**Commercial immersion blender with a long, detachable arm**

**Who and why**
- Restaurant and canteen cooks who puree soups and emulsify sauces in the pot they were cooked in.
- Lifting hot food into a jug blender is slow and scalds people.

**Use**
- Works in pots up to 500 mm deep, with the arm's joint above the rim.
- Passes a 140 mm opening; the cutter never touches the pot's floor or wall.
- Held in two hands; runs of up to 10 minutes, batch after batch.
- Takes 50 N sideways at the foot when thick puree is stirred.
- At most 1,000 mm high overall and 5.5 kg with its cord.

**Controls**
- Starting takes two deliberate actions. A 100 N squeeze on the main control alone must not start it.
- It stops when let go. Holding it on takes no more than 20 N.
- A separate deliberate action lets it run on for long batches.

**Cleaning and care**
- Everything that touches food comes off by hand, without tools, and is washed under water, sometimes straight from near-boiling soup into a cold sink. Nothing may leak in.
- The motor part meets steam and splashes and is only wiped.
- Kitchen staff can change a worn cutter with ordinary hand tools.
- Cooks lift the tool by its cord; the wires' connections must not take that pull.

**Supply**
- 120 V, earthed NEMA 5-15 socket shared with other appliances: at most 900 W.

**Making**
- 4,000 a year.
- A mid-priced professional tool: cost matters, but not ahead of cleaning and repair.
- We are a small maker of catering equipment. Assembly is by hand, and a mould may have one side action at most.

# The design

## What the pot and the sink ask for

An arm of 600 mm, with a collar 45 mm deep at its top, keeps the joint 555 mm above the pot's floor.

- **Stirring:** 50 N at the feet acts 572 mm below the shoulder where the arm meets the motor unit: 50 × 0.572 = 29 Nm.
- **Washing:** air sealed in at 95 °C and cooled to 15 °C loses 1 − 288/368 = 0.22 bar. Half a metre of water adds 0.05 bar. I design the arm for 0.3 bar.
- **Drive:** 750 W at 10,000 rpm (1,047 rad/s) is 0.72 Nm, a safe ceiling for steady running, since the motor loses part of its input as heat. A jam can load the drive harder.

## Where the motor goes, and how the arm hangs from it

| Choice | Taken | Alternative | Why it loses |
|---|---|---|---|
| Motor | Above the arm, on its axis | Sealed motor at the foot | An 88 mm stator leaves 26 mm a side in a 140 mm opening for housing and food, and puts mains in the soup |
| Shaft | 10 mm on three bearings | Two bearings, one 476 mm span | At 10 mm it whirls near 5,200 rpm; reaching 15,000 takes 29 mm of solid steel, over 2 kg more, which breaks the mass limit |
| Arm joint | Spigot, shoulder and screwed collar | Bayonet | 0.1 mm of play across the 48 mm shoulder is 1.2 mm at the feet |
| Arm's support | Metal flange | The plastic housing | 29 Nm on warm plastic, no earth path, and shaft alignment that depends on two mouldings |

The grip stands above the motor and ends in a pommel. That makes the tool 911 mm high.

## A long shaft that must not whirl

A pinned 9.9 mm steel rod first whirls at (π/2)(2.475 mm/L²)√(E/ρ). Over 476 mm that is about 87 Hz, or 5,200 rpm. A middle bearing halves the span to 238 mm and gives about 21,000 rpm on stiff supports. The carrier sits in the tube on an O-ring, because a drawn bore is no bearing seat. I estimate 17,000 to 19,000 rpm with that softness; the ring's stiffness, hot as well as cold, has to be measured to confirm it. The motor must therefore be governed: 10,000 rpm, 12,000 at most. Should the governor fail, a separate cut-out stops the motor at 14,000 rpm, 18 % under the lowest whirl I estimate.

The foot bearing locates the shaft. The tube outgrows it by about 476 × 7×10⁻⁶ × 80 = 0.27 mm when hot, so the top bearing slides, with 1.5 mm free below it. The couplings keep 2 mm of end play, so no thrust reaches the motor.

## Keeping soup out of the tube

The foot is welded. A lip seal closes each end on a 9 mm track, where the surface runs at 4.7 m/s. An O-ring seals the top hub in the tube. The cutter's hub carries a 24 mm slinger, 2 mm under the foot seal.

## Cutter and bell

The three wings sweep 65 mm over their flaps, 20 mm clear of the bell's wall. The lowest point of the cutter is 37 mm above the feet. Three arches let the food out.

I estimate 0.3 Nm in water against the motor's 0.45 Nm. Torque grows with about the fifth power of diameter, so a blade only 8 % larger would use up that margin.

The hub screws onto an M8 × 1 stud against a cone, and running tightens it. To change it, a 4 mm rod through the top hub's spigot holds the shaft, and a 13 mm spanner turns the hub.

## A joint that fits only when it is home

The spigot is 43.94 mm in a 44 mm bore. A key pin must enter one of two notches; at any other angle the arm hangs 12.5 mm low and the M52 × 2 collar stops 2.5 mm short of its thread. Home, the thread engages over 9 mm, or 4½ turns.

Bending in the tube's bored end (40 over 37.5 mm, 1,430 mm³) is 28.3 Nm/1,430 = 20 MPa. In the flange's nose it is under 10 MPa. The press fit strains the tube far more: a 37.58 mm shank in a 37.5 mm bore gives 0.08/37.5 × 193 GPa = 410 MPa at mid-tolerance and up to 610 MPa at the js8 limits, less what the hub yields, and annealed 304 has a proof stress of about 205 MPa. A lighter fit or a hard-drawn tube must be chosen, and its hold on the hub calculated, before release.

## Starting, stopping and running on

The trigger's arm ends in a finger, 0.3 mm under two lugs of the lock button. Pushing the button 3.5 mm clears the finger by 0.8 mm. The trigger then swings 9.5° and presses the switch. Let go, it returns and locks again.

For continuous run, a button sunk 1.5 mm below its guard idles for 2 mm. Its barb then passes an eye in the fully pulled trigger and hooks as the trigger eases back to 8.3°. One more squeeze frees it.

## Air in, splashes out

The fan draws air in at the lower vents and out at the upper ones. Behind each slot stands a 1.5 mm screen, so air goes round and drops do not go straight in. A deck over the fan keeps its exhaust off the filter board. The grip's floor slopes 3° to the trigger's sill and drains what passes the controls. The wires cross that floor in a grommet with a 6 mm kerb.

## Pieces, materials and processes at 4,000 a year

| Piece | Material | Process | What it asks of the shape |
|---|---|---|---|
| Two shells | PC-ABS V0 | Injection moulded | 2.5 mm wall, vents along the pull |
| Trigger | PA6-GF30 V0 | Moulded, one slide | Pad hollow from its back |
| Lock and run buttons | Acetal | Moulded | Cored, one parting plane |
| Cord clamp; driven coupling | PA6-GF30 (clamp V0) | Moulded | Draft |
| Collar, cap | PA6-GF30 | Moulded; collar's thread and groove turned; cap spin-welded | Hollow ribbed wall |
| Cord boot, wire grommet | TPE | Moulded round drawn pins | Retaining flanges |
| Motor flange | A380 | Die cast; bore and thread in one chucking | 3 mm walls, 0.5 mm stock |
| Tube | 304 | Sawn from drawn tube, ends bored | Lead-ins for O-rings |
| Top and foot hubs | 304 | Turned; foot seats finished after welding | Seats in line |
| Bell | 304 | Deep drawn, then arches milled | Inner radius of three thicknesses at the roof |
| Shaft | 420 | Turned, hardened, ground | Reliefs between seats |
| Driving coupling | 303 | Turned, slotted | Slots wider than the wings |
| Blade | 420 | Laser cut, bent, hardened, ground | Generous bends |
| Blade hub | 304 | Turned, riveted over | Blind thread |
| Bearing carrier | 6061-T6 | Turned | Seat and grooves in one chucking |
| Badge; board; springs | 1050 aluminium; FR4; 304 wire | Cut and rolled; etched; coiled | – |
| Wall fork, loose in the box and not modelled | 304, 3 mm | Laser cut, bent | Slot of 46 mm, for a 43 mm grip under a 69 mm pommel; prongs that rise outward |

**Bought:** the motor with fan, governor and two self-holding cut-outs, one for heat and one for overspeed; a sealed IP67 switch; three stainless 6000-2RS C3 bearings; seals, O-rings, clips, pins, screws, and the earth terminal with its toothed washer; the filter board's components and terminals, which are not modelled; and the cord with its plug.

## Order of assembly

1. Weld foot hub and bell to the tube; finish the seats.
2. Lower in the shaft with its middle bearing. Fit foot bearing, clips and seal from below.
3. Slide on the collar and press in the top hub, which keeps the collar captive. Add top bearing, seal, coupling and cutter.
4. Lay controls, board and cord in the far shell. Screw the motor to the flange, lay both in, and close with eight screws.
5. Join arm and motor unit.

## Check against the brief

- **500 mm pot:** met, joint at 555 mm.
- **140 mm opening:** met, 121 mm across the feet.
- **Cutter clear of the pot:** met, 37 mm above the floor and inside the bell.
- **Height:** met, 911 mm.
- **Mass:** 4.5 kg estimated; to be weighed.
- **Two hands:** one on the grip, the other on the barrel; comfort to be tested.
- **50 N at the foot:** bending alone is met in the tube (20 of about 205 MPa) and the flange's nose (under 10 of about 160 MPa); the tube's press fit must be changed as above, and the flange's 3 mm floor worked out; the bell's legs, the collar, the top hub's press fit and the shells' screw bosses to be tested.
- **10-minute runs:** to be tested for heat.
- **Earthed NEMA 5-15 supply:** met, by a 5-15P plug whose earth wire goes to the flange.
- **900 W:** the motor is rated 750 W; input in water and in the thickest puree to be tested, since the blade's torque is only calculated.
- **Two actions to start:** missed in one case: left on continuous run, the tool starts when it is plugged in. The filter board needs a no-volt release that keeps the motor dead until the trigger has been let go; its relay may ask for a larger board. This and three changes asked for further down, to the trigger, to the bell's arches and for a switch that senses the arm, are still missing from the model below, and all four must be in place before release.
- **Stop on release, separate run-on:** met.
- **100 N on the locked trigger:** missed for want of reserve, and to be tested once that is mended. Flex and play are estimated to use up nearly all of the 1.05 mm before the plunger, and stress in one corner comes near the nylon's limit. The trigger's arm must be stiffened and that corner strengthened until a calculation shows a clear reserve in both; a thicker arm may need a wider fork in the lock button.
- **20 N hold:** 8 to 13 N estimated; to be tested.
- **Arm off by hand:** no tool is needed, only 4½ turns of the collar; the effort when it is tight and wet is to be tested.
- **Leak-tight:** to be tested at 0.3 bar.
- **Steam and splashes on the motor part:** to be tested.
- **Cutter change:** met as drawn, with a rod and a spanner through an arch; to be shown again with the smaller arches.
- **Lifting by the cord:** to be tested.
- **One side action per mould:** met.
- **Assembly by hand:** planned in the order above; to be tried on a first build, press fits included.
- **Cost:** not costed; moulds, motor and turned parts have to be priced for 4,000 a year before release.

Weak spots of the tool as drawn: a tool left on continuous run starts when it is plugged in, and no switch senses the arm. With the arm off, the driving jaws turn 2.5 mm inside the nose's open 44 mm mouth, where a finger reaches them; a switch must keep the motor dead until the arm is home. The shaft's safety from whirl rests on the governor and, should that fail, on the separate cut-out, which raises the motor's price. Fingers can reach the blade through the arches. These must shrink until no finger gets through, and the food's flow and the spanner's way in be worked out again. The bell stays open below to draw food in; from there the blade is safe to reach only with the plug pulled or the arm off. Stood on its bell, the tool tips at 5°, so it has to be hung up. The wall fork in the box carries it under the pommel.

design.py (build123d, millimetres) builds the pieces and their assembly, and ends with product, the parts list, where each made piece names the folder of its shop programs. Its other words: bodies: what moves as one, the first standing still; joins: how the copies of a body hold; joints: a tree, each at 0 in the pose drawn; after: joints that move first; holds_by: the pair that keeps a setting, or hand, or load; lifted: off the floor for this move; flexible: thin and springy; stops: copies that meet at the end of a range; couples: gears, screws, belts and cables; followers: pushed along until they touch; springs: their two ends; cables: drawn only; order: each copy with the way it comes from, and how far; show: about six seconds of the product at work; stands: false if it is held, hung or bolted down; comes_out: pulls right out; yearly: how many are made in a year; spec: the ratings, loads, sizes and flows of such a product; tolerances: datums, sizes and fits that matter, by piece. Part 1 of 3:

FILE: design.py
"""Commercial immersion blender: a 750 W motor unit on a removable 600 mm stainless arm."""
import math
from functools import cache

from build123d import *


ARM = 600  # heights on the arm count from the floor, those in the motor unit from the top of the collar

# Housing, parted at y = 0; a depth counts from that plane
WALL, RIB, DRAFT = 2.5, 1.2, 0.5
REACH = 70  # a depth that clears the housing
BARREL = [(48, 0), (53.5, 32), (57.5, 66), (59.5, 100), (57.5, 126), (51.5, 147), (42.5, 168), (31, 185), (14, 198)]  # r, z
GRIP = [(124, -47, 33, 40), (133, -55.5, 38, 47.5), (142, -56.5, 39, 50), (153, -54.5, 39, 48.5), (166, -50, 38, 43.5), (180, -43.5, 35.5, 35.5),
        (195, -34, 34.5, 29), (210, -24.5, 36, 26.5), (225, -18, 37.5, 24), (240, -13.5, 37.5, 22.5), (255, -11, 36, 21.5),
        (270, -11, 33, 21), (288, -11, 31, 20.5)]  # z, front, back, half width
POMMEL = [(-34.5, 276.5, 279, 283, 4.5), (-33, 274.5, 279, 289, 10.5), (-29, 273.5, 279, 295, 17.5), (-22, 273.5, 280, 301.5, 24.5),
          (-11, 274.5, 281.5, 308, 31), (4, 277, 283.5, 311, 34.5), (18, 279.5, 286, 311, 34.5), (32, 282.5, 288.5, 308.5, 30.5),
          (43, 284.5, 291, 306, 23), (50, 285.5, 293, 305, 16), (55, 285.5, 295, 304.5, 10.5)]  # x, underside, rim, crown, half width
POMMEL_Z, POMMEL_HIGH = 293, 36
SEAM_Z, TONGUE_Z, TONGUE_TOP, TONGUE_TIP, SEAM_R = 32, 13.5, 35, 26, 9  # the stepped edge above the silver band
LIP_IN, LIP_OUT, LIP_HIGH, LIP_PLAY = 2.4, 1.3, 2, 0.15
VENT_LONG, VENT_HIGH, UPPER_VENTS, LOWER_VENTS = 50, 4.8, (116.5, 123.8, 131), (20, 28)  # the far shell repeats vents and ribs
SCREENS, SCREEN_T = ((UPPER_VENTS, 51), (LOWER_VENTS, 46.2)), 1.5  # a splash screen stands behind each slot, at this radius
PANELS, PANEL_WIDE, PANEL_DEEP = ((123.8, 25), (25, 18)), 55, 0.4  # middle and height of the sunk fields round the vents
BUMPER_R, BUMPER_Z, BUMPER_LONG, BUMPER_WIDE, BUMPER_WALL = 62.5, 98.5, 32, 5.5, 1.9
OVALS, OVAL = ((-4.5, 175), (17.5, 289)), (4.5, 7.5)
BADGE_Z, BADGE_WIDE, BADGE_HIGH, BADGE_T, BADGE_R, BADGE_CORNER = 97, 44, 21, 0.5, 58.6, 2
BAFFLE_Z, BAFFLE_R, SHROUD_Z, SHROUD_R, DECK_Z = 53, 45.5, 111.2, 27, 137.5  # the fan runs between shroud and deck
GUTTER_SLOPE, GATE = 3, 3  # the grip's floor falls to the trigger's sill; width of the slots that hold the wires
FAN_GATE, EARTH_GATE = (47, 10), (35.5, 32)  # x and depth of those slots in the far shell
SILL_X, GUTTER_T, LAP_SLOPE = 34.5, 2.2, 8  # the near floor laps over the thicker far one, on a slope that shuts as the shells close
GROMMET_X, GROMMET_HOLE, GROMMET_SQUEEZE, GROMMET_RIM, KERB = -12, (14.4, 10), 0.5, 1.5, 6  # the seal and kerb round the wires in that floor
CORE_HOLES, LEAD_HOLES, WIRE_GRIP = [(1.7, y) for y in (3.8, 0, -3.8)], [(-1.9, y) for y in (1.9, -1.9)], 0.2  # each wire has a tight hole in it
EAR_X, EAR_WIDE, EAR_THICK, EAR_TOP, EAR_HOLES, EAR_WEB = 45, 11, 6, 70, (42, 64), 1.5
SHELL_SCREWS = [(s * EAR_X, z) for s in (-1, 1) for z in EAR_HOLES] + [(-40, 160), (25, 191), (23.5, 268), (-18, 289)]
SCREW_SEAT, SCREW_PILOT, SCREW_HOLE, SCREW_WELL, SCREW_BOSS, WELL_BOSS = 7, 3, 3.8, 7.2, 7, 10.4  # for 3.5 mm screws
SMALL_PILOT, SMALL_HOLE, SMALL_BOSS = 2.45, 3.2, 5.8  # for 2.9 mm screws

# Controls
BUTTON_Z, BUTTON_D, BUTTON_TIP = 262.5, 12.5, -14.5
BUTTON_TRAVEL, BUTTON_BORE = 3.5, 8
LOCK_X, LOCK_T, LOCK_WIDE, LOCK_TOP, LUG_Z, LOCK_PLAY = -5, 3, 16, 271, 249.5, 0.2  # the fork behind the button, which blocks the trigger
GUIDE_LONG, GUIDE_WIDE, GUIDE_T = 16, 8, 3  # the tongue that keeps the button from cocking
FINGER_WIDE, FINGER_LONG, FINGER_T = 9, 2.7, 2.4
PIVOT, PIN_D, PIN_LONG, PULL = (27, 252), 4, 20, 9.5
TRIGGER_WIDE, TRIGGER_WEB, TRIGGER_LONG, ARM_TOP, ARM_LOW = 12, 3.4, 50.5, 249.2, 242
BEAM_X, BEAM_FLANGE, PAD_T, HOLLOW_TOP = 4.5, 2.4, 3, 241  # behind the lock's fork the arm is an I-beam; the pad is hollow from its back
PAD, TRIGGER_BACK = (13.5, 16.5, 18), 3  # out from the pivot: top, middle and foot of the pad, which stays proud of the grip, and its back
HEEL_Z, HEEL_WIDE, HEEL_HIGH, HEEL_T, STOP_LONG = 232.8, 19, 3.4, 3.5, 15  # the bar that meets the switch and the shells' stop ribs
WINDOW = (200, 245)  # the trigger's opening
RUN_AT, RUN_D, RUN_TOP, RUN_TRAVEL, GUARD_D, GUARD_TOP = (17, 207.5), 9, 29.5, 5.5, 18, 31  # continuous-run button, sunk in its guard on the far side
RUN_STEM, RUN_NECK, RUN_TIP, BARB_T, RUN_FLOOR = 4, 3, -2, 1.1, 7  # after 2 mm of idle travel its barb hooks in the eye of the trigger's fin until the next squeeze
FIN_T, FIN_HIGH, EYE_D, LATCHED = 2, 8.4, 5, 8.3  # the fin runs on from the near flank; the hooked trigger rests at LATCHED degrees
POST_D, POST_BORE, POST_GAP = 8.2, 5.2, 0.3  # a hollow post of the near shell backs the fin
E_CLIP_GROOVE, E_CLIP_D, E_CLIP_T = 3.2, 7, 0.6  # DIN 6799
SPRING_D, SPRING_LONG, RUN_SPRING_LONG, SPRING_X, STIFF_WIRE, LIGHT_WIRE = 7, 17.5, 11, 11, 0.8, 0.5
TRIGGER_FREE, LOCK_FREE, RUN_FREE = 25, 30, 21  # the springs' free lengths
SPINE_X, SEAT_OVER = 5.5, 4  # the rib that seats the button's spring; the far shell's spring seats reach over the seam
SWITCH_AT, SWITCH_SIZE, SWITCH_HOLES = (15.2, 227.2), (27.8, 15.9, 10.3), ((-11.1, 5.15), (11.1, -5.15))  # sealed V3 snap switch
PLUNGER_AT, PLUNGER_TRAVEL, POTTING, LEADS = (-6.3, 10.75), 2.2, 4, (2, 7)
BOARD_AT, BOARD_SIZE, BOARD_DEPTH, BOARD_HOLES = (-3.5, 164), (56, 38, 1.6), 17, ((-23.5, 14), (23.5, 14))
TERMINALS, TERMINAL_Y = (-23, -15.5, -3.75, 3.75, 15.5, 23), -13.5  # two each for motor, switch and mains, their mouths downward
BACKING_X = (TERMINALS[3] + TERMINALS[4]) / 2  # two upright ribs bear the board between them

# Cord
CORD_D, BOOT_ROOT, BOOT_TIP, BOOT_LONG = 7.8, 15.5, 13, 33
BOOT_HOLE, BOOT_NECK, BOOT_FLANGE = 11, 11.7, 13.8  # the shells squeeze the neck
CORE_D, LEAD_D, CHANNEL_X, CHANNEL_DEEP = 2.8, 2.2, SPINE_X - GATE / 2, 16  # the cord's cores lie in a channel of the far shell, under the controls
CLAMP_AT, CLAMP_PITCH, CLAMP_GAP, CLAMP_T, CLAMP_GUSSET = (20, 294), 15, 5.8, 3, 18
DRIP_LOOP = [(-8, 19), (5.5, 18), (10.2, 11), (6.5, 4.5), (0, 0)]  # below its terminal, and off the board

HANK_TURN, HANK_BACK, HANK_SIDE = -43, 70, -2.5
HANK_DROP = [(68, 275), (69, 245), (68, 203), (65, 165), (64, 114), (66, 44), (63, -8)]
HANK_OUTER = [(58, -74), (52, -116), (38, -128), (28, -113), (28, -74), (34, -37), (45, 5), (63, 54), (84, 80), (107, 118), (116, 157),
              (107, 185), (89, 196), (69, 186), (54, 157), (50, 102), (55, 5)]
HANK_INNER = [(54, -74), (52, -106), (45, -117), (38, -104), (39, -74), (43, -37), (51, 5), (70, 52), (86, 85), (97, 121), (99, 150),
              (93, 168), (82, 175), (69, 170), (58, 149), (51, 102), (55, 5)]
TIES = [(63, 170, 10, 11, "white"), (85, 82, 25, 8, "white"), (38, -38, 12, 11, "white"), (54, -84, 20, 8, "white"), (59, 20, 8, 11, "black")]  # across, z, lean, half width
PLUG_AT, PLUG_SLOPE = (127, 104), 36

# Motor, flange and coupling
FLOOR_Z, FLANGE_WALL, NOSE_LONG, NOSE_THREAD, NOSE_PITCH, NOSE_BORE = 4.5, 3, 28, 52, 2, 44  # M52 x 2; the nose shrouds the coupling
THREAD_Z, PILOT_D, RELIEF_Z, RELIEF_WIDE, CAST_STOCK = -14, 48.8, -1.5, 3.5, 0.5
KEY_D, KEY_LONG, KEY_Z, NOTCH_WIDE, NOTCH_DEEP = 4, 8, 10.5, 4.4, 13  # the arm's key pin is in a notch of the nose before the collar's thread can catch
RIM_R, RIM_T, RIM_HIGH, RIM_WIDE = 50.7, 2, 4, 56  # the band's rim inside the shells
BAND_EDGE = 2.5
MOTOR_D, MOTOR_FLATS, STACK, STATOR_BORE, MOTOR_NOSE, MOTOR_LONG, BRIDGE = 88, 75, 35, 48, 27, 104, 26
MOTOR_SHAFT, MOTOR_END, MOTOR_FLAT, MOTOR_HOLES = 10, 16, 9, [(x, y) for x in (-33, 33) for y in (-8.5, 8.5)]
GOVERNOR = (12, BRIDGE, 26)  # the motor's potted speed governor, on its frame in the cooling air
MOTOR_SCREW_HOLE = 5.3  # close, for it centres the motor
EARTH_AT, EARTH_TURN, EARTH_BOSS, EARTH_Z, CRIMP_D = (28, 28), -52, 9, FLOOR_Z + 4, 4.3
DRIVER_D, DRIVER_LONG, SOCKET_D, SOCKET_DEEP, SLOT, JAW_VEE, JAW_SLOPE, SET_SCREW_Z = 25, 28, 15, 14, 6, 5, 30, 21
DRIVEN_LONG, DRIVEN_HUB, DRIVEN_BASE, DRIVEN_SEAT, DRIVEN_WEB, WING, END_PLAY = 18, 13.5, 2.5, 10, 2, 5, 2
DRIVER_Z = ARM + FLOOR_Z - MOTOR_END - SOCKET_DEEP
DRIVEN_Z = DRIVER_Z + SOCKET_DEEP - END_PLAY - DRIVEN_LONG

# Arm
COLLAR = [(21, -45), (34.5, -23), (42.5, -0.4)]  # r, z
COLLAR_RIB, COLLAR_RIBS, COLLAR_TURN = [(18.7, -40.5), (31.9, -21.5), (36.7, -4.5)], 6, 15  # the middle line of a grip rib
COLLAR_WALL, SLEEVE_WALL, SLEEVE_TOP, LEDGE_Z, THREAD_END, POCKET_Z, UNDO_TURNS = 2.1, 2.5, -4, -34, -20, -27.6, 8
CAP_BORE, CAP_D, CAP_T = 54.6, 80.4, 2  # the ring that closes the collar's hollow wall
WIPER_CORD, WIPER_Z, WIPER_ROOT, WIPER_GROOVE = 2, -38, 43.4, 2.7  # O-ring that keeps the collar up, tight and clean inside
TUBE_D, TUBE_Z, FOOT_RING = 40, 68.5, 45
TUBE_WALL, TUBE_TOP, TUBE_SEAT, TUBE_MOUTH, LEAD_IN = 1.5, ARM + LEDGE_Z, 37.5, 38.5, 15  # drawn tube, bore within 0.2, both ends bored
HUB_D, SPIGOT_D, SPIGOT_LONG, SHANK_D, SHANK_LONG, WELL_D, HUB_O_ROOT = 48, 43.94, 22, 37.58, 38, 32, 32.5  # the top hub
BELL_HIGH, BELL_T, BELL_TOP_R, BELL_LOW_R, BELL_CORNER, FOOT_R, FLARE = 66, 1.5, 52.5, 56, 6, 60.5, 35
ARCH_TOP, ARCH_R, ARCH_HALF, ARCH_TURN = 58, 25, 42, -135
FOOT_Z, FOOT_NOSE, FOOT_TOP = 59, 37, 82  # the hub that holds seal and foot bearing
SHAFT_D, BEARING_D, BEARING_RING, BEARING_W, BEARINGS = 10, 26, 15.1, 8, (70, 308, 546.5)  # sealed bearings 6000
SHAFT_SEAT, SHAFT_FREE, SEAT_LAND, BEARING_SEAT = 10.004, 9.9, 4, 25.995  # seats k5 and K7, and the shaft relieved between them
FLOAT_SEAT, FLOAT = 26.02, 1.5  # the top bearing slides in a G7 seat as the tube grows with heat
CLIP_GROOVE, CLIP_T, BORE_GROOVE, BORE_CLIP_T = 9.6, 1, 27.2, 1.2  # DIN 471 and DIN 472
TRACK_D, SEAL_D, SEAL_W, SEAL_GAP, END_D, CONE = 9, 30, 7, 4, 7.5, 2  # seals 9 x 30 x 7 on tracks under the seats' size, with DIN 3760 lead-ins
TOP_SEAL_Z = BEARINGS[-1] + BEARING_W + SEAL_GAP
SLINGER_GAP, ROD_HOLE, ROD_Z = 2, 5, 5  # under the foot seal; a rod through the top hub's spigot holds the shaft while the cutter is changed
SHAFT_Z, SHAFT_TOP, SHAFT_FLATS, FLATS_Z, STUD_D, STUD_LONG = FOOT_Z - SLINGER_GAP - CONE, DRIVEN_Z + DRIVEN_SEAT, 5.5, DRIVEN_Z - 0.5, 8, 10  # M8 x 1
TAP_DEEP, DRILL_DEEP = 7, 9.5  # M3 in the shaft's top
CARRIER_D, CARRIER_LONG, CARRIER_LIP = 36.6, 13.5, 2
O_RING, O_CORD, O_ROOT, O_GROOVE, O_Z = 32, 3, 32.2, 4, 6  # O-ring of 90 Shore, squeezed a fifth by the tube
BLADE_Z, BLADE_T, BLADE_HUB, BLADE_TIP, BLADE_LEAD, BLADE_TRAIL, BLADE_NECK = 38.5, 1.5, 9, 30, 8, 5, 3.5
EDGE_FROM, FLAP_FROM, FLAP_WIDE, FLAP_ANGLE, FLAP_R, BEVEL = 15, 19, 6, 15, 3, 20
BOSS_D, SLINGER_D, SLINGER_T, BOSS_TAP, BOSS_DRILL = 16, 24, 1.5, 13.5, 15.2  # the blade's hub
SPANNER, SPANNER_LONG = 12.9, 10  # its flats, for a 13 mm spanner
RIVET_D, RIVET_FLATS, RIVET_HEAD, RIVET_HIGH = 10.2, 7.7, 12.6, 1.3

TUBE_BORE = TUBE_D - 2 * TUBE_WALL
UP = (Align.CENTER, Align.CENTER, Align.MIN)
FLIP, FACING = Rot(180, 0, 0), Rot(-90, 0, 0)
UNIT = Pos(0, 0, ARM)
TAIL = Pos(POMMEL[-1][0], 0, POMMEL[-1][2]) * Rot(0, 90, 0)
SWITCH = Plane((SWITCH_AT[0], SWITCH_SIZE[2] / 2, SWITCH_AT[1]), x_dir=(0, 0, -1), z_dir=(0, -1, 0)).location
BOARD = Plane((BOARD_AT[0], BOARD_DEPTH, BOARD_AT[1]), x_dir=(1, 0, 0), z_dir=(0, -1, 0)).location
GUTTER = Pos(SILL_X, 0, WINDOW[0]) * Rot(0, GUTTER_SLOPE, 0)
GROMMET = GUTTER * Pos(GROMMET_X - SILL_X, 0, 0)
CLAMP = Plane((CLAMP_AT[0], CLAMP_GAP / 2, CLAMP_AT[1]), x_dir=(0, 0, 1), z_dir=(0, -1, 0)).location
SMALL_SCREWS = {"switch": [SWITCH * Pos(p) for p in SWITCH_HOLES], "board": [BOARD * Pos(p) for p in BOARD_HOLES],
                "clamp": [CLAMP * Pos(s * CLAMP_PITCH / 2, 0) for s in (-1, 1)]}


def tan(degrees):
    return math.tan(math.radians(degrees))


def turned(outline, angle=360):
    """A body of revolution about z from its corners (r, z)."""
    with BuildPart() as body:
        with BuildSketch(Plane.XZ):
            Polygon(*outline, align=None)
        revolve(axis=Axis((0, 0, 0), (0, 0, -1)), revolution_arc=angle)
    return body.part


def ring(inside, outside, high):
    return turned([(inside / 2, 0), (outside / 2, 0), (outside / 2, high), (inside / 2, high)])


def post(x, z, d, depth, draft=DRAFT):
    """A round post from that depth outward, growing by its draft."""
    r, long = d / 2, REACH - depth
    place = Plane.XZ.offset(depth).shift_origin((x, -depth, z))
    return Solid.make_cone(r, r + long * tan(draft), long, place) if draft else Solid.make_cylinder(r, long, place)


def pilot(x, z, d, depth, long):
    """A cored hole from that depth outward, shrinking by its draft."""
    return Solid.make_cone(d / 2, d / 2 - long * tan(DRAFT), long, Plane.XZ.offset(depth).shift_origin((x, -depth, z)))


def rib(x0, z0, x1, z1, depth):
    """A rib from that depth outward, growing by its draft."""
    grow = 2 * (REACH - depth) * tan(DRAFT)
    with BuildPart() as body:
        with BuildSketch(Plane.XZ.offset(REACH)), Locations(((x0 + x1) / 2, (z0 + z1) / 2)):
            Rectangle(x1 - x0 + grow, z1 - z0 + grow)
        extrude(amount=depth - REACH, taper=DRAFT)
    return body.part


def gate(x, deep, z):
    """A slot through a rib, which narrows to pinch the wires."""
    with BuildPart() as body:
        with BuildSketch(Plane.XZ), Locations((x, z)):
            Rectangle(GATE, 8)
        extrude(amount=deep, taper=DRAFT)
    return body.part


@cache
def barrel(inset):
    curve = Edge.make_spline([Vector(r, 0, z) for r, z in BARREL])
    points = [curve @ (k / 16) + (curve % (k / 16)).rotate(Axis.Y, -90) * inset for k in range(17)]
    with BuildPart() as body:
        with BuildSketch(Plane.XZ):
            with BuildLine():
                side = Spline([(p.X, p.Z) for p in points])
                Polyline(side @ 1, (0, points[-1].Z), (0, points[0].Z), side @ 0)
            make_face()
        revolve(axis=Axis((0, 0, 0), (0, 0, -1)), revolution_arc=180)
    return body.part


@cache
def grip(inset):
    with BuildPart() as body:
        for k, row in enumerate(GRIP):
            below, above = GRIP[max(k - 1, 0)], GRIP[min(k + 1, len(GRIP) - 1)]
            step = [inset * math.hypot(1, (b - a) / (above[0] - below[0])) for a, b in zip(below, above)]
            front, back, half = row[1] + step[1], row[2] - step[2], row[3] - step[3]
            with BuildSketch(Plane.XY.offset(row[0])):
                with BuildLine():
                    ends = [(front, 0), (back, 0)]
                    Bezier(ends[0], (front, -2 * half), (back, -2 * half), ends[1], weights=[3, 1, 1, 3])  # half an ellipse
                    Line(ends)
                make_face()
        loft()
    return body.part


@cache
def pommel(inset):
    half_size = ((POMMEL[-1][0] - POMMEL[0][0]) / 2, max(row[4] for row in POMMEL), POMMEL_HIGH / 2)
    fx, fy, fz = (1 - inset / half for half in half_size)
    with BuildPart() as body:
        for x, *heights, half in POMMEL:
            low, mid, top = (POMMEL_Z + (z - POMMEL_Z) * fz for z in heights)
            wide = half * fy
            if x > 0:  # the tail keeps its wall
                low, top, wide = max(low, heights[0] + inset), min(top, heights[2] - inset), min(wide, half - inset)
            with BuildSketch(Plane.YZ.offset(POMMEL[0][0] + inset + (x - POMMEL[0][0]) * fx)):
                with BuildLine():
                    for z in (low, top):
                        Bezier((0, z), (-wide, z), (-wide, mid), weights=[1, math.sqrt(0.5), 1])  # a quarter ellipse
                    Line((0, low), (0, top))
                make_face()
        loft()
    return body.part


@cache
def skin(inset=0):
    """The near half of the housing as a solid, set in from its outside."""
    return barrel(inset) + grip(inset) + pommel(inset)


def below_seam():
    """All that lies under the stepped edge of the near shell."""
    step = [(REACH, SEAM_Z), (TONGUE_TOP, SEAM_Z), (TONGUE_TIP, TONGUE_Z)]
    with BuildPart() as body:
        with BuildSketch(Plane.XZ) as outline:
            Polygon((-REACH, -30), (REACH, -30), *step, *[(-x, z) for x, z in step[::-1]], align=None)
            fillet(outline.vertices().filter_by(lambda v: abs(v.X) < REACH - 1), SEAM_R)
        extrude(amount=REACH, taper=1)
    return body.part


def ears():
    with BuildPart() as body:
        with BuildSketch(Plane.XY.offset(FLOOR_Z - 1)), GridLocations(2 * EAR_X, 0, 2, 1):
            RectangleRounded(EAR_WIDE + 1, EAR_THICK, 2)
        extrude(amount=EAR_TOP - FLOOR_Z + 1, taper=1)
    return body.part

@cache
def seam_openings():
    """Openings that the seam runs through: lower edge, button, trigger, cord and grommet."""
    with BuildPart() as tools:
        add(below_seam())
        with Locations(Pos(LOCK_X - 12, 0, BUTTON_Z) * Rot(0, 90, 0)):
            Cylinder(BUTTON_D / 2 + 0.2, 11, align=UP)
        with BuildSketch(Plane.XZ), Locations((PIVOT[0] + 11, sum(WINDOW) / 2)):
            Rectangle(14, WINDOW[1] - WINDOW[0])
        extrude(amount=TRIGGER_WIDE / 2 + 0.3, both=True, taper=1)
        with Locations(TAIL):
            Cylinder(BOOT_HOLE / 2, 2 * WALL + 2)
        with BuildSketch(Plane(GROMMET)):
            SlotOverall(*GROMMET_HOLE, rotation=90)
        extrude(amount=GUTTER_T + 1, both=True)
    return tools.part

@cache
def bumpers(inset=0):
    """The two ribs that the barrel lies on, or the hollows behind them."""
    middle, wide = (BUMPER_R - BUMPER_WIDE / 2) / math.sqrt(2), BUMPER_WIDE - 2 * inset
    with BuildPart() as body:
        with BuildSketch(Plane.XZ.offset(middle - 6 - 2 * inset)), Locations((-middle, BUMPER_Z), (middle, BUMPER_Z)):
            SlotOverall(BUMPER_LONG - 4 * inset, wide + 0.5, rotation=90)
        extrude(amount=6 + 2 * inset + wide / 2, taper=2)
        fillet(body.faces().group_by(Axis.Y)[0].edges(), wide / 2 - 0.3)
    return body.part


def on_run_axis(outline):
    """A body of revolution about the run button, from its corners (r, depth)."""
    return Pos(RUN_AT[0], 0, RUN_AT[1]) * Rot(90, 0, 0) * turned(outline)


def outer_skin(far):
    """The half housing with what stands on it: bumpers, and on the far side the run button's guard."""
    guard = on_run_axis([(0, RUN_FLOOR), (GUARD_D / 2 + 0.7, RUN_FLOOR), (GUARD_D / 2, GUARD_TOP), (0, GUARD_TOP)])
    return skin() + [bumpers(), guard] if far else skin() + bumpers()


def slots(heights):
    with BuildPart() as body:
        with BuildSketch(Plane.XZ.offset(REACH - 8)), Locations(*[(0, z) for z in heights]):
            SlotOverall(VENT_LONG + 0.6, VENT_HIGH + 0.6)
        extrude(amount=-30, taper=2)
    return body.part


def vent_bar(heights, x, thick):
    return rib(x - thick / 2, heights[0] - 3, x + thick / 2, heights[-1] + 3, 30)


def screens():
    """A strip behind each slot, on three bars: air goes round it, a splash or a pin meets it."""
    with BuildPart() as body:
        for heights, r in SCREENS:
            back, front = (Solid.make_cylinder(radius, DECK_Z) for radius in (r - SCREEN_T, r))
            add((slots(heights) & front) - back)
            add([vent_bar(heights, x, thick) - back for x, thick in ((0.2 - VENT_LONG / 2, 2), (0, RIB), (VENT_LONG / 2 - 0.2, 2))])
    return body.part


@cache
def outside_cuts(far):
    """What the outside of a shell is cut by: vents and their fields, the ovals, and the badge seat or the wells of screws and run button."""
    with BuildPart() as vents:
        for heights, r in SCREENS:
            add(slots(heights) - Solid.make_cylinder(r, DECK_Z) - (vent_bar(heights, 0, RIB) & barrel(1)))
    with BuildPart() as fields:
        with BuildSketch(Plane.XZ.offset(REACH)):
            for z, high in PANELS:
                with Locations((0, z)):
                    RectangleRounded(PANEL_WIDE, high, 4)
        extrude(amount=-32)
        add(barrel(PANEL_DEEP), mode=Mode.SUBTRACT)
    with BuildPart() as ovals:
        with BuildSketch(Plane.XZ.offset(REACH)), Locations(*OVALS):
            Ellipse(*OVAL)
        extrude(amount=-45)
        add([grip(PANEL_DEEP), barrel(PANEL_DEEP), pommel(PANEL_DEEP)], mode=Mode.SUBTRACT)
    with BuildPart() as own:
        if far:
            for x, z in SHELL_SCREWS:
                add([post(x, z, SCREW_WELL, SCREW_SEAT), post(x, z, SCREW_HOLE, 0, 0)])
            stem, coil, head, floor = RUN_STEM / 2 + 0.12, SPRING_D / 2 + 0.25, RUN_D / 2 + 0.15, RUN_FLOOR + WALL
            stop = floor + RUN_SPRING_LONG - RUN_TRAVEL
            add(on_run_axis([(0, RUN_FLOOR), (stem, RUN_FLOOR), (stem + 0.03, floor), (coil, floor), (coil + 0.1, stop), (head, stop),
                             (head + 0.1, RUN_TOP - RUN_TRAVEL), (GUARD_D / 2 - 1.2, GUARD_TOP + 0.5), (0, GUARD_TOP + 0.5)]))
        else:
            with BuildSketch(Plane.XZ.offset(REACH)), Locations((0, BADGE_Z)):
                RectangleRounded(BADGE_WIDE + 0.6, BADGE_HIGH + 1, BADGE_CORNER)
            extrude(amount=-25)
            Cylinder(BADGE_R, 400, mode=Mode.SUBTRACT)
    return [fields.part, vents.part, ovals.part, own.part]


@cache
def inside_features(far):
    """Bosses and ribs, before they are trimmed to the wall."""
    roof, clear, stop = ARM_TOP + SPRING_LONG, PIVOT[1] + 2, PIVOT[0] - (PIVOT[1] - HEEL_Z + RIB / 2) * tan(PULL)
    above, below, beside = LOCK_TOP + LOCK_PLAY, LUG_Z - LOCK_PLAY, FINGER_WIDE / 2 + 0.5
    low, high, back = BUTTON_Z - RIB / 2, BUTTON_Z + RIB / 2, LOCK_X + LOCK_T + BUTTON_TRAVEL
    side, seat, bank = SPRING_D / 2 + 0.5, -SEAT_OVER if far else SEAT_OVER + 0.2, SPINE_X - GATE
    with BuildPart() as features:
        add(rib(-REACH, BAFFLE_Z - RIB / 2, REACH, BAFFLE_Z + RIB / 2, EAR_THICK / 2))
        Cylinder(BAFFLE_R, 200, mode=Mode.SUBTRACT)
        add(rib(-REACH, SHROUD_Z - RIB / 2, REACH, SHROUD_Z + RIB / 2, 0))  # parts the fan's eye from its outlet
        with Locations((0, 0, SHROUD_Z)):
            Cylinder(SHROUD_R, 4 * RIB, mode=Mode.SUBTRACT)
        add(rib(-REACH, DECK_Z - RIB / 2, REACH, DECK_Z + RIB / 2, 0))  # keeps wires off the fan, and its exhaust off the board
        add(GUTTER * rib(-REACH, -GUTTER_T if far else -RIB, 10, 0, 0))  # leads what passes the controls out again
        if far:
            add([gate(*FAN_GATE, DECK_Z), gate(*FAN_GATE, SHROUD_Z), gate(*EARTH_GATE, BAFFLE_Z)], mode=Mode.SUBTRACT)
        add(screens())
        add([rib(x - EAR_WEB / 2, SEAM_Z + RIM_HIGH + 0.5, x + EAR_WEB / 2, EAR_TOP + 6, EAR_THICK / 2) for x in (-EAR_X, EAR_X)])  # tie the ears' bosses to the wall
        add([rib(SPINE_X, clear, SPRING_X - side, roof + RIB, seat),  # spine
             rib(SPINE_X, roof, SPRING_X + side + RIB, roof + RIB, seat),  # roof of the trigger spring's pocket
             rib(SPRING_X + side, clear + 2, SPRING_X + side + RIB, roof + RIB, seat),
             rib(SPRING_X - RIB / 2, clear + 2, SPRING_X + RIB / 2, roof + RIB / 2, SEAT_OVER + 0.2),
             rib(LOCK_X - 6, low, LOCK_X, high, BUTTON_D / 2 + 0.3),  # the button's outer stop
             rib(LOCK_X - 1, low, back + 0.5, high, LOCK_WIDE / 2 + LOCK_PLAY),  # its guides: side, below, above with a gusset, and over its tongue
             rib(LOCK_X - 2, below - RIB, bank, below, beside),
             rib(LOCK_X - 6, above, bank, above + RIB, 0),
             rib(LOCK_X + (LOCK_T - RIB) / 2, above + 0.5, LOCK_X + (LOCK_T + RIB) / 2, above + 6.5, 0),
             rib(SPINE_X, above, SPRING_X + side + RIB, above + RIB, 0),
             rib(back, below - RIB / 2, bank, above + RIB / 2, GUIDE_WIDE / 2 + LOCK_PLAY),  # its inner stop
             rib(bank - 5, ARM_LOW - RIB, bank, ARM_LOW, 0),  # the trigger's rest, and its stop
             rib(stop - STOP_LONG, HEEL_Z - RIB / 2, stop, HEEL_Z + RIB / 2, SWITCH_SIZE[2] / 2 + 0.45)])
        add([post(x, z, WELL_BOSS if far else SCREW_BOSS, 0) for x, z in SHELL_SCREWS])
        add(post(*PIVOT, PIN_D + 3.5, TRIGGER_WIDE / 2 + 0.2))
        add([ears(), pilot(*PIVOT, PIN_D + 0.25, 0, PIN_LONG / 2 + 0.2)], mode=Mode.SUBTRACT)
        if far:
            spots = [place.position for places in SMALL_SCREWS.values() for place in places]
            add([post(p.X, p.Z, SMALL_BOSS, p.Y) for p in spots] + [post(*RUN_AT, RUN_D + 3.3, RUN_FLOOR)])
            for x in (BOARD_AT[0] - BACKING_X, BOARD_AT[0] + BACKING_X):
                add(rib(x - RIB / 2, DECK_Z, x + RIB / 2, BOARD_AT[1] + TERMINAL_Y, BOARD_DEPTH))
            add(rib(RUN_AT[0] - 3, WINDOW[0], RUN_AT[0] + 3, RUN_AT[1] - 5, RUN_FLOOR))
            add(rib(CLAMP_AT[0] - RIB / 2, CLAMP_AT[1] - CLAMP_PITCH / 2, CLAMP_AT[0] + RIB / 2, CLAMP_AT[1] + CLAMP_PITCH / 2, CLAMP_GAP / 2))
            for p in (place.position for place in SMALL_SCREWS["clamp"]):
                add(rib(p.X - CLAMP_GUSSET / 2, p.Z - RIB / 2, p.X + CLAMP_GUSSET / 2, p.Z + RIB / 2, p.Y + 1))
            add([pilot(p.X, p.Z, SMALL_PILOT, p.Y, 21) for p in spots], mode=Mode.SUBTRACT)
        else:
            add(post(*RUN_AT, POST_D, TRIGGER_WIDE / 2 + POST_GAP))
            add([pilot(x, z, SCREW_PILOT, 0, 34) for x, z in SHELL_SCREWS] + [pilot(*RUN_AT, POST_BORE, 0, 34)], mode=Mode.SUBTRACT)
    return features.part


@cache
def lip(far):
    """The near shell's lip and the lap of its floor, or the rebates that take them in the far shell."""
    def outline(inset):
        return skin(inset).faces().filter_by(Plane.XZ).group_by(Axis.Y)[-1]
    way, top, long = -1 if far else 1, 1 if far else 0, LIP_HIGH + 0.2
    with BuildPart() as lap:
        with BuildSketch(Plane(GUTTER * Plane.YZ.location)):
            Polygon((0, -RIB), (way * long, long * tan(LAP_SLOPE) - RIB), (way * long, top), (0, top), align=None)
        extrude(amount=REACH, both=True)
        extrude(outline(LIP_OUT), long + 1, dir=(0, way, 0), mode=Mode.INTERSECT)
    with BuildPart() as body:
        if far:
            extrude(outline(LIP_OUT - LIP_PLAY), LIP_HIGH + 0.2, dir=(0, -1, 0))
            extrude(outline(WALL + 0.3), LIP_HIGH + 0.2, dir=(0, -1, 0), mode=Mode.SUBTRACT)
        else:
            extrude(outline(LIP_OUT), LIP_HIGH, dir=(0, 1, 0))
            extrude(outline(LIP_IN), LIP_HIGH, dir=(0, 1, 0), mode=Mode.SUBTRACT)
        Box(200, 20, 2 * SEAM_Z + 2, mode=Mode.SUBTRACT)
        add(lap.part)
    return body.part


def shell(far):
    with BuildPart() as body:
        add(outer_skin(far))
        add([skin(WALL), bumpers(BUMPER_WALL)], mode=Mode.SUBTRACT)
        add(inside_features(far) & (skin(LIP_OUT) + Pos(SPRING_X, 0, BUTTON_Z) * Box(20, 20, 20, mode=Mode.PRIVATE)))
        add(lip(far), mode=Mode.SUBTRACT if far else Mode.ADD)
        for tool in [seam_openings(), *outside_cuts(far)]:
            add(tool, mode=Mode.SUBTRACT)
    return body.part


def make_near_shell():
    return shell(False)


def make_far_shell():
    return shell(True).mirror(Plane.XZ)


def make_badge():
    """A blank plate, curved to the barrel."""
    with BuildPart() as badge:
        with BuildSketch(Plane.XZ):
            RectangleRounded(BADGE_WIDE, BADGE_HIGH, BADGE_CORNER)
        extrude(amount=REACH)
        Cylinder(BADGE_R + BADGE_T, 2 * BADGE_HIGH, mode=Mode.INTERSECT)
        Cylinder(BADGE_R, 2 * BADGE_HIGH, mode=Mode.SUBTRACT)
    return badge.part


def between_flanks(*outlines):
    """Prisms from their corners (x, z), as wide as the trigger's hollow and drafted toward its back."""
    with BuildPart() as core:
        with BuildSketch(Plane.XZ):
            for outline in outlines:
                Polygon(*outline, align=None)
        extrude(amount=TRIGGER_WIDE, both=True)
        with BuildSketch(Plane.YZ.offset(RUN_AT[0] - REACH)):
            Rectangle(TRIGGER_WIDE - 2 * FIN_T + 2 * REACH * tan(DRAFT), 4 * PIVOT[1])
        extrude(amount=2 * REACH, taper=DRAFT, mode=Mode.INTERSECT)
    return core.part


def trigger_hollow():
    """Two pockets, above and below the heel, which open to the inside of the grip only."""
    x, z = PIVOT
    top, middle, tip = (x + out - PAD_T for out in PAD)
    low, high, foot, back = HEEL_Z - 1, HEEL_Z - 1 + HEEL_HIGH, z - TRIGGER_LONG, x + TRIGGER_BACK
    return between_flanks([(x - 3, HOLLOW_TOP), (x - 3, high - 0.1), (top + 1.3, high + 0.3), (top + 0.5, HOLLOW_TOP - 0.3)],
                          [(BEAM_X, low + 0.4), (BEAM_X, foot), (back - 1, foot), (back - 1, foot + 2.3), (tip - 1, foot + 4.8), (tip - 0.3, foot + 6.5),
                           (middle, z - TRIGGER_LONG / 2), (middle - 0.6, low - 0.3)])


def make_trigger():
    """A hollow pad with closed flanks, a heel for switch and stop, an arm with the spring's seat and the finger that the lock button blocks, and the fin that the run button hooks."""
    x, z = PIVOT
    half, back, heel, shelf, under = TRIGGER_WIDE / 2, x + TRIGGER_BACK, HEEL_Z - 1, WINDOW[1] - 0.6, ARM_LOW + BEAM_FLANGE
    foot = [(x + out, z - math.sqrt(TRIGGER_LONG ** 2 - out ** 2)) for out in (PAD[2], PAD[2] / 2, TRIGGER_BACK)]
    pad = [(x + PAD[0], shelf), (x + PAD[1], z - TRIGGER_LONG / 2), foot[0]]
    eye = Vector(RUN_AT[0] - x, RUN_AT[1] - z).rotate(Axis.Z, PULL) + Vector(x, z)
    with BuildPart() as trigger:
        with BuildSketch(Plane.XZ) as grip_side:
            with BuildLine():
                ThreePointArc(pad)
                ThreePointArc(foot)
                Polyline(foot[2], (back, heel - 3), (x, heel), (x, ARM_LOW), (BEAM_X, ARM_LOW), (BEAM_X, ARM_TOP), (SPRING_X + 5, ARM_TOP), (x - 1, z + 3.5),
                         (x + 3.7, z), (x + 6, shelf), pad[0])
            make_face()
            fillet(grip_side.vertices().sort_by(Axis.X)[-1], 4)
            fillet(grip_side.vertices().sort_by_distance((x, ARM_LOW))[0], 3)
            with Locations(PIVOT):
                Circle(PIN_D + 0.2)
        extrude(amount=half, both=True, taper=1)
        fillet(trigger.edges().filter_by(lambda e: e.center().X > x + PAD[0] and abs(e.center().Y) > half - 0.1), 3)
        for side in (-1, 1):
            with BuildSketch(Plane.XZ.offset(side * half)):
                Polygon((BEAM_X - 1, under), (x - 8, under), (x - 4.5, z - 2.5), (x - 5, z - 1.5), (SPRING_X + 5.8, ARM_TOP - BEAM_FLANGE), (BEAM_X - 1, ARM_TOP - BEAM_FLANGE), align=None)
                Polygon((x - 3, under), (x + 3, under), (x + 2, z - 4.8), (x - 1.8, z - 4.8), align=None)
            extrude(amount=side * (TRIGGER_WEB / 2 - half), taper=1, mode=Mode.SUBTRACT)
        with BuildSketch(Plane.XZ):
            Polygon((LOCK_X, ARM_TOP), (LOCK_X, ARM_TOP - FINGER_T), (LOCK_X + 3, ARM_LOW), (BEAM_X + 1, ARM_LOW), (BEAM_X + 1, ARM_TOP), align=None)
        extrude(amount=TRIGGER_WEB / 2, both=True)
        with BuildSketch(Plane.XZ.offset(half)):
            with Locations((RUN_AT[0] - 1.5, eye.Y)):
                RectangleRounded(back - RUN_AT[0] + 5, FIN_HIGH, 3, align=(Align.MIN, Align.CENTER))
            with Locations(eye):
                Circle(EYE_D / 2, mode=Mode.SUBTRACT)
        extrude(amount=-FIN_T - 0.5)
        with BuildSketch(Plane.XZ), Locations((LOCK_X, ARM_TOP)):
            Rectangle(FINGER_LONG, FINGER_T, align=(Align.MIN, Align.MAX))
        extrude(amount=FINGER_WIDE / 2, both=True, taper=DRAFT)
        with BuildSketch(Plane.XZ), Locations((x, heel)):
            Rectangle(HEEL_T, HEEL_HIGH, align=Align.MIN)
        extrude(amount=HEEL_WIDE / 2, both=True, taper=DRAFT)
        add(trigger_hollow(), mode=Mode.SUBTRACT)
        with BuildSketch(Plane.YZ.offset(x)), Locations((0, heel + 1)):
            Rectangle(BEAM_FLANGE, ARM_LOW - heel - 1, align=(Align.CENTER, Align.MIN))
        extrude(amount=PAD[0] - 1, taper=-DRAFT)  # a rib from the heel to the arm
        with Locations((SPRING_X, 0, ARM_TOP - 0.5)):
            Cone(SPRING_D / 2 - STIFF_WIRE - 0.3, 1.2, 3.5, align=UP)
        with Locations(Pos(x, 0, z) * Rot(90, 0, 0)):
            Cylinder(PIN_D / 2 + 0.1, 2 * TRIGGER_WIDE, mode=Mode.SUBTRACT)
    return trigger.part


def make_lock_button():
    """Along z from its back: a forked plate with a guide tongue behind it, and the hollow domed button."""
    high, lug, r = LOCK_X + LOCK_T - BUTTON_TIP, BUTTON_Z - LUG_Z, BUTTON_D / 2
    window = -r - 0.5
    with BuildPart() as button:
        with BuildSketch(Plane.XY.offset(LOCK_T)):
            Circle(r)
        extrude(amount=high - LOCK_T, taper=DRAFT)
        fillet(button.edges().group_by(Axis.Z)[-1], 3.5)
        with BuildSketch():
            with Locations((-lug, 0)):
                RectangleRounded(LOCK_TOP - LUG_Z, LOCK_WIDE, 1, align=(Align.MIN, Align.CENTER))
            with Locations((window, 0)):
                Rectangle(lug, TRIGGER_WEB + 0.8, align=(Align.MAX, Align.CENTER), mode=Mode.SUBTRACT)
        extrude(amount=LOCK_T)
        with BuildSketch(), Locations((LOCK_TOP - BUTTON_Z, 0)):
            Rectangle(GUIDE_T, GUIDE_WIDE, align=(Align.MAX, Align.CENTER))
        extrude(amount=-GUIDE_LONG, taper=DRAFT)
        with BuildSketch():
            Circle(BUTTON_BORE / 2)
        extrude(amount=LOCK_X + LOCK_T - SPINE_X + SPRING_LONG, taper=1, mode=Mode.SUBTRACT)
    return button.part


RUN_LONG, RUN_SHOULDER = RUN_TOP - RUN_TIP, RUN_FLOOR + WALL + RUN_SPRING_LONG - RUN_TIP


def make_run_button():
    """Along z from its tip: coned barb, neck, the clip's groove, stem, and a head that is cored from both sides."""
    stem, head, groove = RUN_STEM / 2, RUN_D / 2, E_CLIP_T + 0.05
    with BuildPart() as button:
        add(turned([(0, 0), (stem - 0.7, 0), (stem, 0.7), (stem, RUN_SHOULDER), (head, RUN_SHOULDER), (head, RUN_LONG - 1), (head - 0.8, RUN_LONG - 0.2), (0, RUN_LONG)]))
        with Locations((0, 0, BARB_T)):
            add(ring(RUN_NECK, RUN_D, FIN_T + 0.8), mode=Mode.SUBTRACT)
        with Locations((0, 0, RUN_FLOOR - RUN_TIP - groove)):
            add(ring(E_CLIP_GROOVE, RUN_D, groove), mode=Mode.SUBTRACT)
        for side in (-1, 1):
            with BuildSketch(Plane.XZ.offset(side * head)), Locations((0, RUN_SHOULDER + 3.5)):
                Rectangle(2 * RUN_D, 3.4)
            extrude(amount=side * (WALL / 2 - head), taper=1, mode=Mode.SUBTRACT)
    return button.part


def coils(wire, long):
    """The room that a fitted spring takes."""
    return ring(SPRING_D - 2 * wire, SPRING_D, long)


def make_trigger_spring():
    return coils(STIFF_WIRE, SPRING_LONG)


def make_lock_spring():
    return coils(LIGHT_WIRE, SPRING_LONG)


def make_run_spring():
    return coils(LIGHT_WIRE, RUN_SPRING_LONG)


BOOT = [(CORD_D / 2, -WALL - 2.5), (BOOT_FLANGE / 2, -WALL - 2.5), (BOOT_FLANGE / 2, -WALL), (BOOT_NECK / 2, -WALL), (BOOT_NECK / 2, 0),
        (BOOT_ROOT / 2, 0), (BOOT_TIP / 2, BOOT_LONG), (CORD_D / 2 + 0.4, BOOT_LONG)]


def make_cord_boot():
    with BuildPart() as boot:
        add(turned(BOOT))
        fillet(boot.edges().filter_by(GeomType.CIRCLE).group_by(Axis.Z)[-1].sort_by(SortBy.RADIUS)[-1], 1.5)
    return boot.part


def wire_holes(low, high):
    """The grommet's five holes."""
    return [Pos(x, y, low) * Solid.make_cylinder((d - WIRE_GRIP) / 2, high - low) for d, spots in ((CORE_D, CORE_HOLES), (LEAD_D, LEAD_HOLES)) for x, y in spots]

def make_wire_grommet():
    """A neck that the shells squeeze in the grip's floor, between a flange and a kerb that lifts the holes' mouths out of the wet."""
    low = -GUTTER_T - GROMMET_RIM
    with BuildPart() as grommet:
        for grow, start, end in ((GROMMET_RIM, low, -GUTTER_T), (GROMMET_SQUEEZE, -GUTTER_T, 0), (GROMMET_RIM, 0, KERB)):
            with BuildSketch(Plane.XY.offset(start)):
                SlotOverall(*[size + 2 * grow for size in GROMMET_HOLE], rotation=90)
            extrude(amount=end - start)
        fillet(grommet.edges().group_by(Axis.Z)[-1], GROMMET_RIM)
        add(wire_holes(low, KERB), mode=Mode.SUBTRACT)
    return grommet.part


def make_cord_clamp():
    """A bar on two feet, which bridges the cord and squeezes it against the shell's rib."""
    with BuildPart() as clamp:
        with BuildSketch(Plane.XY.offset(CLAMP_GAP)):
            SlotCenterToCenter(CLAMP_PITCH, SMALL_BOSS + 0.5)
        extrude(amount=CLAMP_T)
        with BuildSketch(Plane.XY.offset(CLAMP_GAP)), GridLocations(CLAMP_PITCH, 0, 2, 1):
            Circle(SMALL_BOSS / 2 + 0.1)
        extrude(amount=-CLAMP_GAP, taper=1)
        with GridLocations(CLAMP_PITCH, 0, 2, 1):
            Hole(SMALL_HOLE / 2)
    return clamp.part

def make_filter_board():
    with BuildPart() as board:
        with BuildSketch():
            Rectangle(*BOARD_SIZE[:2])
            with Locations(*BOARD_HOLES):
                Circle(SMALL_HOLE / 2, mode=Mode.SUBTRACT)
        extrude(amount=BOARD_SIZE[2])
    return board.part


def band_r(z):
    return BARREL[0][0] + (BARREL[1][0] - BARREL[0][0]) * z / BARREL[1][1]


def flange_casting():
    """The silver band with its floor, notched nose, rim, ears and earth boss, as cast."""
    under, skirt, top = FLOOR_Z - FLANGE_WALL, COLLAR[-1][0] + 0.5, SEAM_Z + RIM_HIGH
    nose, tip, bore, end = NOSE_THREAD / 2 + CAST_STOCK, PILOT_D / 2 + CAST_STOCK, NOSE_BORE / 2 - CAST_STOCK, -NOSE_LONG - CAST_STOCK
    with BuildPart() as rim:
        with BuildSketch(Plane.XY.offset(TONGUE_Z)):
            Rectangle(2 * REACH, RIM_WIDE)
        extrude(amount=top, taper=2)
        add(turned([(band_r(TONGUE_Z) - 2, TONGUE_Z), (RIM_R, SEAM_Z - 10), (RIM_R, SEAM_Z - 1), (RIM_R - 0.2, top), (RIM_R - RIM_T, top)]), mode=Mode.INTERSECT)
    with BuildPart() as casting:
        with BuildSketch(Plane.XZ) as side:
            Polygon((bore, end), (tip - 0.2, end), (tip + 0.2, THREAD_Z - 1.2), (nose - 0.2, THREAD_Z + 0.2), (nose + 0.3, under), (skirt - 0.4, under), (skirt, 0),
                    (band_r(0), 0), (band_r(SEAM_Z + 1), SEAM_Z + 1), (band_r(SEAM_Z + 1) - FLANGE_WALL, SEAM_Z + 1), (band_r(FLOOR_Z) - FLANGE_WALL, FLOOR_Z),
                    (bore - 1, FLOOR_Z), align=None)
            fillet(side.vertices().filter_by(lambda v: v.Y == 0).sort_by(Axis.X)[-1], BAND_EDGE)
            fillet(side.vertices().filter_by(lambda v: v.Y in (under, FLOOR_Z) and v.X > bore), 1)
        revolve(axis=Axis.Z)
        add(below_seam() + below_seam().mirror(Plane.XZ), mode=Mode.INTERSECT)
        add(rim.part)
        with BuildSketch(Plane.XY.offset(NOTCH_DEEP - NOSE_LONG)):
            Rectangle(2 * REACH, NOTCH_WIDE - 0.1)
        extrude(amount=-2 * NOTCH_DEEP, taper=-3, mode=Mode.SUBTRACT)
        add(ears() & Cone(band_r(0) - 1, band_r(80) - 1, 80, align=UP, mode=Mode.PRIVATE))
        with BuildSketch(Plane.XY.offset(FLOOR_Z)), Locations(EARTH_AT):
            Circle(EARTH_BOSS / 2)
        extrude(amount=EARTH_Z - FLOOR_Z, taper=3)
        with BuildSketch(Plane.XY.offset(FLOOR_Z)), Locations(Pos(*EARTH_AT) * Rot(0, 0, EARTH_TURN) * Pos(11, 0)):
            with Locations((0, 1.5)):
                Rectangle(3, 12.6)
            Rectangle(3, CRIMP_D, mode=Mode.SUBTRACT)
        extrude(amount=8, taper=2)  # a fork that keeps the earth terminal from turning
    return casting.part


THREAD_ROOT = NOSE_THREAD / 2 - 0.75 * NOSE_PITCH
NOSE = [(PILOT_D / 2 - 0.3, -NOSE_LONG), (PILOT_D / 2, 0.3 - NOSE_LONG), (PILOT_D / 2, THREAD_Z - 0.3), (NOSE_THREAD / 2, THREAD_Z + 1.3)]


def make_motor_flange():
    r, bore, relief = NOSE_THREAD / 2, NOSE_BORE / 2, RELIEF_Z - RELIEF_WIDE
    with BuildPart() as flange:
        add(flange_casting())
        add(turned([(0, FLOOR_Z), (bore, FLOOR_Z), (bore, 0.3 - NOSE_LONG), (bore + 0.3, -NOSE_LONG), *NOSE,
                    (r, relief), (THREAD_ROOT, relief), (THREAD_ROOT, RELIEF_Z), (r + 2, RELIEF_Z), (r + 2, -NOSE_LONG - 1), (0, -NOSE_LONG - 1)]), mode=Mode.SUBTRACT)
        with Locations(*[(x, y, FLOOR_Z) for x, y in MOTOR_HOLES]):
            Hole(MOTOR_SCREW_HOLE / 2, FLANGE_WALL + 1)
        with Locations((*EARTH_AT, EARTH_Z)):
            Hole(2, EARTH_Z - FLOOR_Z + FLANGE_WALL + 1)  # M4
        with Locations(*[Pos(x, 0, z) * Rot(90, 0, 0) for x, z in SHELL_SCREWS[:4]]):
            Cylinder(SCREW_HOLE / 2, 2 * EAR_THICK, mode=Mode.SUBTRACT)
    return flange.part


DRIVER = [(SOCKET_D / 2, 0), (DRIVER_D / 2, 0), (DRIVER_D / 2, DRIVER_LONG - 0.5), (DRIVER_D / 2 - 0.5, DRIVER_LONG),
          (MOTOR_SHAFT / 2, DRIVER_LONG), (MOTOR_SHAFT / 2, SOCKET_DEEP), (SOCKET_D / 2, SOCKET_DEEP)]


def make_driving_coupling():
    """Four jaws, pointed so that the wings always find a slot."""
    with BuildPart() as hub:
        add(turned(DRIVER))
        with PolarLocations(0, 2, angular_range=180):
            Box(2 * DRIVER_D, SLOT, SOCKET_DEEP, align=UP, mode=Mode.SUBTRACT)
        for plane in (Plane.XZ, Plane.YZ):
            with BuildSketch(plane):
                Triangle(a=2 * JAW_VEE / tan(JAW_SLOPE), B=JAW_SLOPE, C=JAW_SLOPE, align=(Align.CENTER, Align.MIN))
            extrude(amount=DRIVER_D, both=True, mode=Mode.SUBTRACT)
        with Locations(Pos(0, 0, SET_SCREW_Z) * Rot(0, 90, 0)):
            Cylinder(2.5, DRIVER_D, align=UP, mode=Mode.SUBTRACT)  # M5
    return hub.part


def make_driven_coupling():
    """Four pointed wings on a hub, which sits on the shaft's flats under a screw."""
    half = WING / 2
    with BuildPart() as hub:
        Cylinder(DRIVER_D / 2, DRIVEN_BASE, align=UP)
        Cone(DRIVEN_HUB / 2, DRIVEN_HUB / 2 - 0.3, DRIVEN_LONG, align=UP)
        for plane in (Plane.XZ, Plane.YZ):
            with BuildSketch(plane):
                Polygon((-half - 0.2, 0), (half + 0.2, 0), (half, DRIVEN_LONG - 2.5), (0.4, DRIVEN_LONG), (-0.4, DRIVEN_LONG), (-half, DRIVEN_LONG - 2.5), align=None)
            extrude(amount=DRIVER_D, both=True)
        Cone(DRIVER_D / 2, DRIVER_D / 2 - 0.4, DRIVEN_LONG, align=UP, mode=Mode.INTERSECT)
        with BuildSketch():
            Circle(END_D / 2 + 0.12)
            Rectangle(2 * END_D, SHAFT_FLATS + 0.24, rotation=45, mode=Mode.INTERSECT)
        extrude(amount=DRIVEN_SEAT, taper=DRAFT, mode=Mode.SUBTRACT)
        with Locations((0, 0, DRIVEN_SEAT + DRIVEN_WEB)):
            Cone(3.6, 3.8, DRIVEN_LONG - DRIVEN_SEAT - DRIVEN_WEB, align=UP, mode=Mode.SUBTRACT)
            Hole(3.4 / 2)
    return hub.part


THREAD_CORE = NOSE_THREAD / 2 - 0.5 * NOSE_PITCH


def collar_moulding():
    """A ribbed bowl with a sleeve inside it and a rebate for its cap, before thread and groove are cut."""
    (low_r, low), _, (top_r, top) = COLLAR
    sleeve, bore = NOSE_THREAD / 2 + SLEEVE_WALL, TUBE_D / 2 + 0.25
    with BuildPart() as pocket:
        with BuildSketch(Plane.XZ):
            with BuildLine():
                wall = ThreePointArc(COLLAR, mode=Mode.PRIVATE)
                inner = ThreePointArc([wall @ t + (wall % t).rotate(Axis.Z, 90) * COLLAR_WALL for t in (0, 0.5, 1)])
                Polyline(inner @ 1, (0, (inner @ 1).Y), (0, (inner @ 0).Y), inner @ 0)
            make_face()
            Polygon((0, 1), (0, SLEEVE_TOP), (sleeve, SLEEVE_TOP), (sleeve + 0.22, POCKET_Z), (top_r, POCKET_Z), (top_r, 1), align=None, mode=Mode.INTERSECT)
        revolve(axis=Axis.Z)
        with BuildSketch(Plane.XY.offset(POCKET_Z)), PolarLocations(sleeve + 6, COLLAR_RIBS):
            Rectangle(16, 1.5)
        extrude(amount=SLEEVE_TOP - POCKET_Z, taper=DRAFT, mode=Mode.SUBTRACT)
    with BuildPart() as grip_rib:
        with BuildLine():
            path = ThreePointArc([(r, 0, z) for r, z in COLLAR_RIB])
        with BuildSketch(Plane(path @ 0, z_dir=path % 0)):
            Circle(4)
        sweep()
    with BuildPart() as collar:
        with BuildSketch(Plane.XZ):
            with BuildLine():
                ThreePointArc(COLLAR)
                Polyline(COLLAR[2], (0, top), (0, low), COLLAR[0])
            make_face()
        revolve(axis=Axis.Z)
        with PolarLocations(0, COLLAR_RIBS, start_angle=COLLAR_TURN):
            add(grip_rib.part)
        add(pocket.part, mode=Mode.SUBTRACT)
        add(turned([(0, low - 1), (bore, low - 1), (bore + 0.1, LEDGE_Z), (THREAD_CORE - 0.15, LEDGE_Z), (THREAD_CORE, THREAD_END), (THREAD_CORE + 0.2, SLEEVE_TOP),
                    (CAP_D / 2 + 0.1, SLEEVE_TOP), (CAP_D / 2 + 0.15, 0), (0, 0)]), mode=Mode.SUBTRACT)
    return collar.part


def make_collar():
    with BuildPart() as collar:
        add(collar_moulding())
        with Locations((0, 0, THREAD_END)):
            Cylinder(NOSE_THREAD / 2, -THREAD_END, align=UP, mode=Mode.SUBTRACT)  # M52 x 2, cut after moulding
        with Locations((0, 0, WIPER_Z)):
            Cylinder(WIPER_ROOT / 2, WIPER_GROOVE, mode=Mode.SUBTRACT)
    return collar.part


def make_collar_cap():
    return ring(CAP_BORE, CAP_D, CAP_T)


HUB_SEAT = -LEDGE_Z - NOSE_LONG  # the top hub counts from the face that the tube's end and the collar bear on
HUB_TOP, HUB_O_Z, SEAL_FLOOR = HUB_SEAT + SPIGOT_LONG, 6 - SHANK_LONG, TOP_SEAL_Z - TUBE_TOP
HUB_SHANK = [(SHANK_D / 2 - 0.5, -SHANK_LONG), (SHANK_D / 2, 2 - SHANK_LONG), (SHANK_D / 2, 0), (HUB_D / 2 - 0.3, 0), (HUB_D / 2, 0.3)]
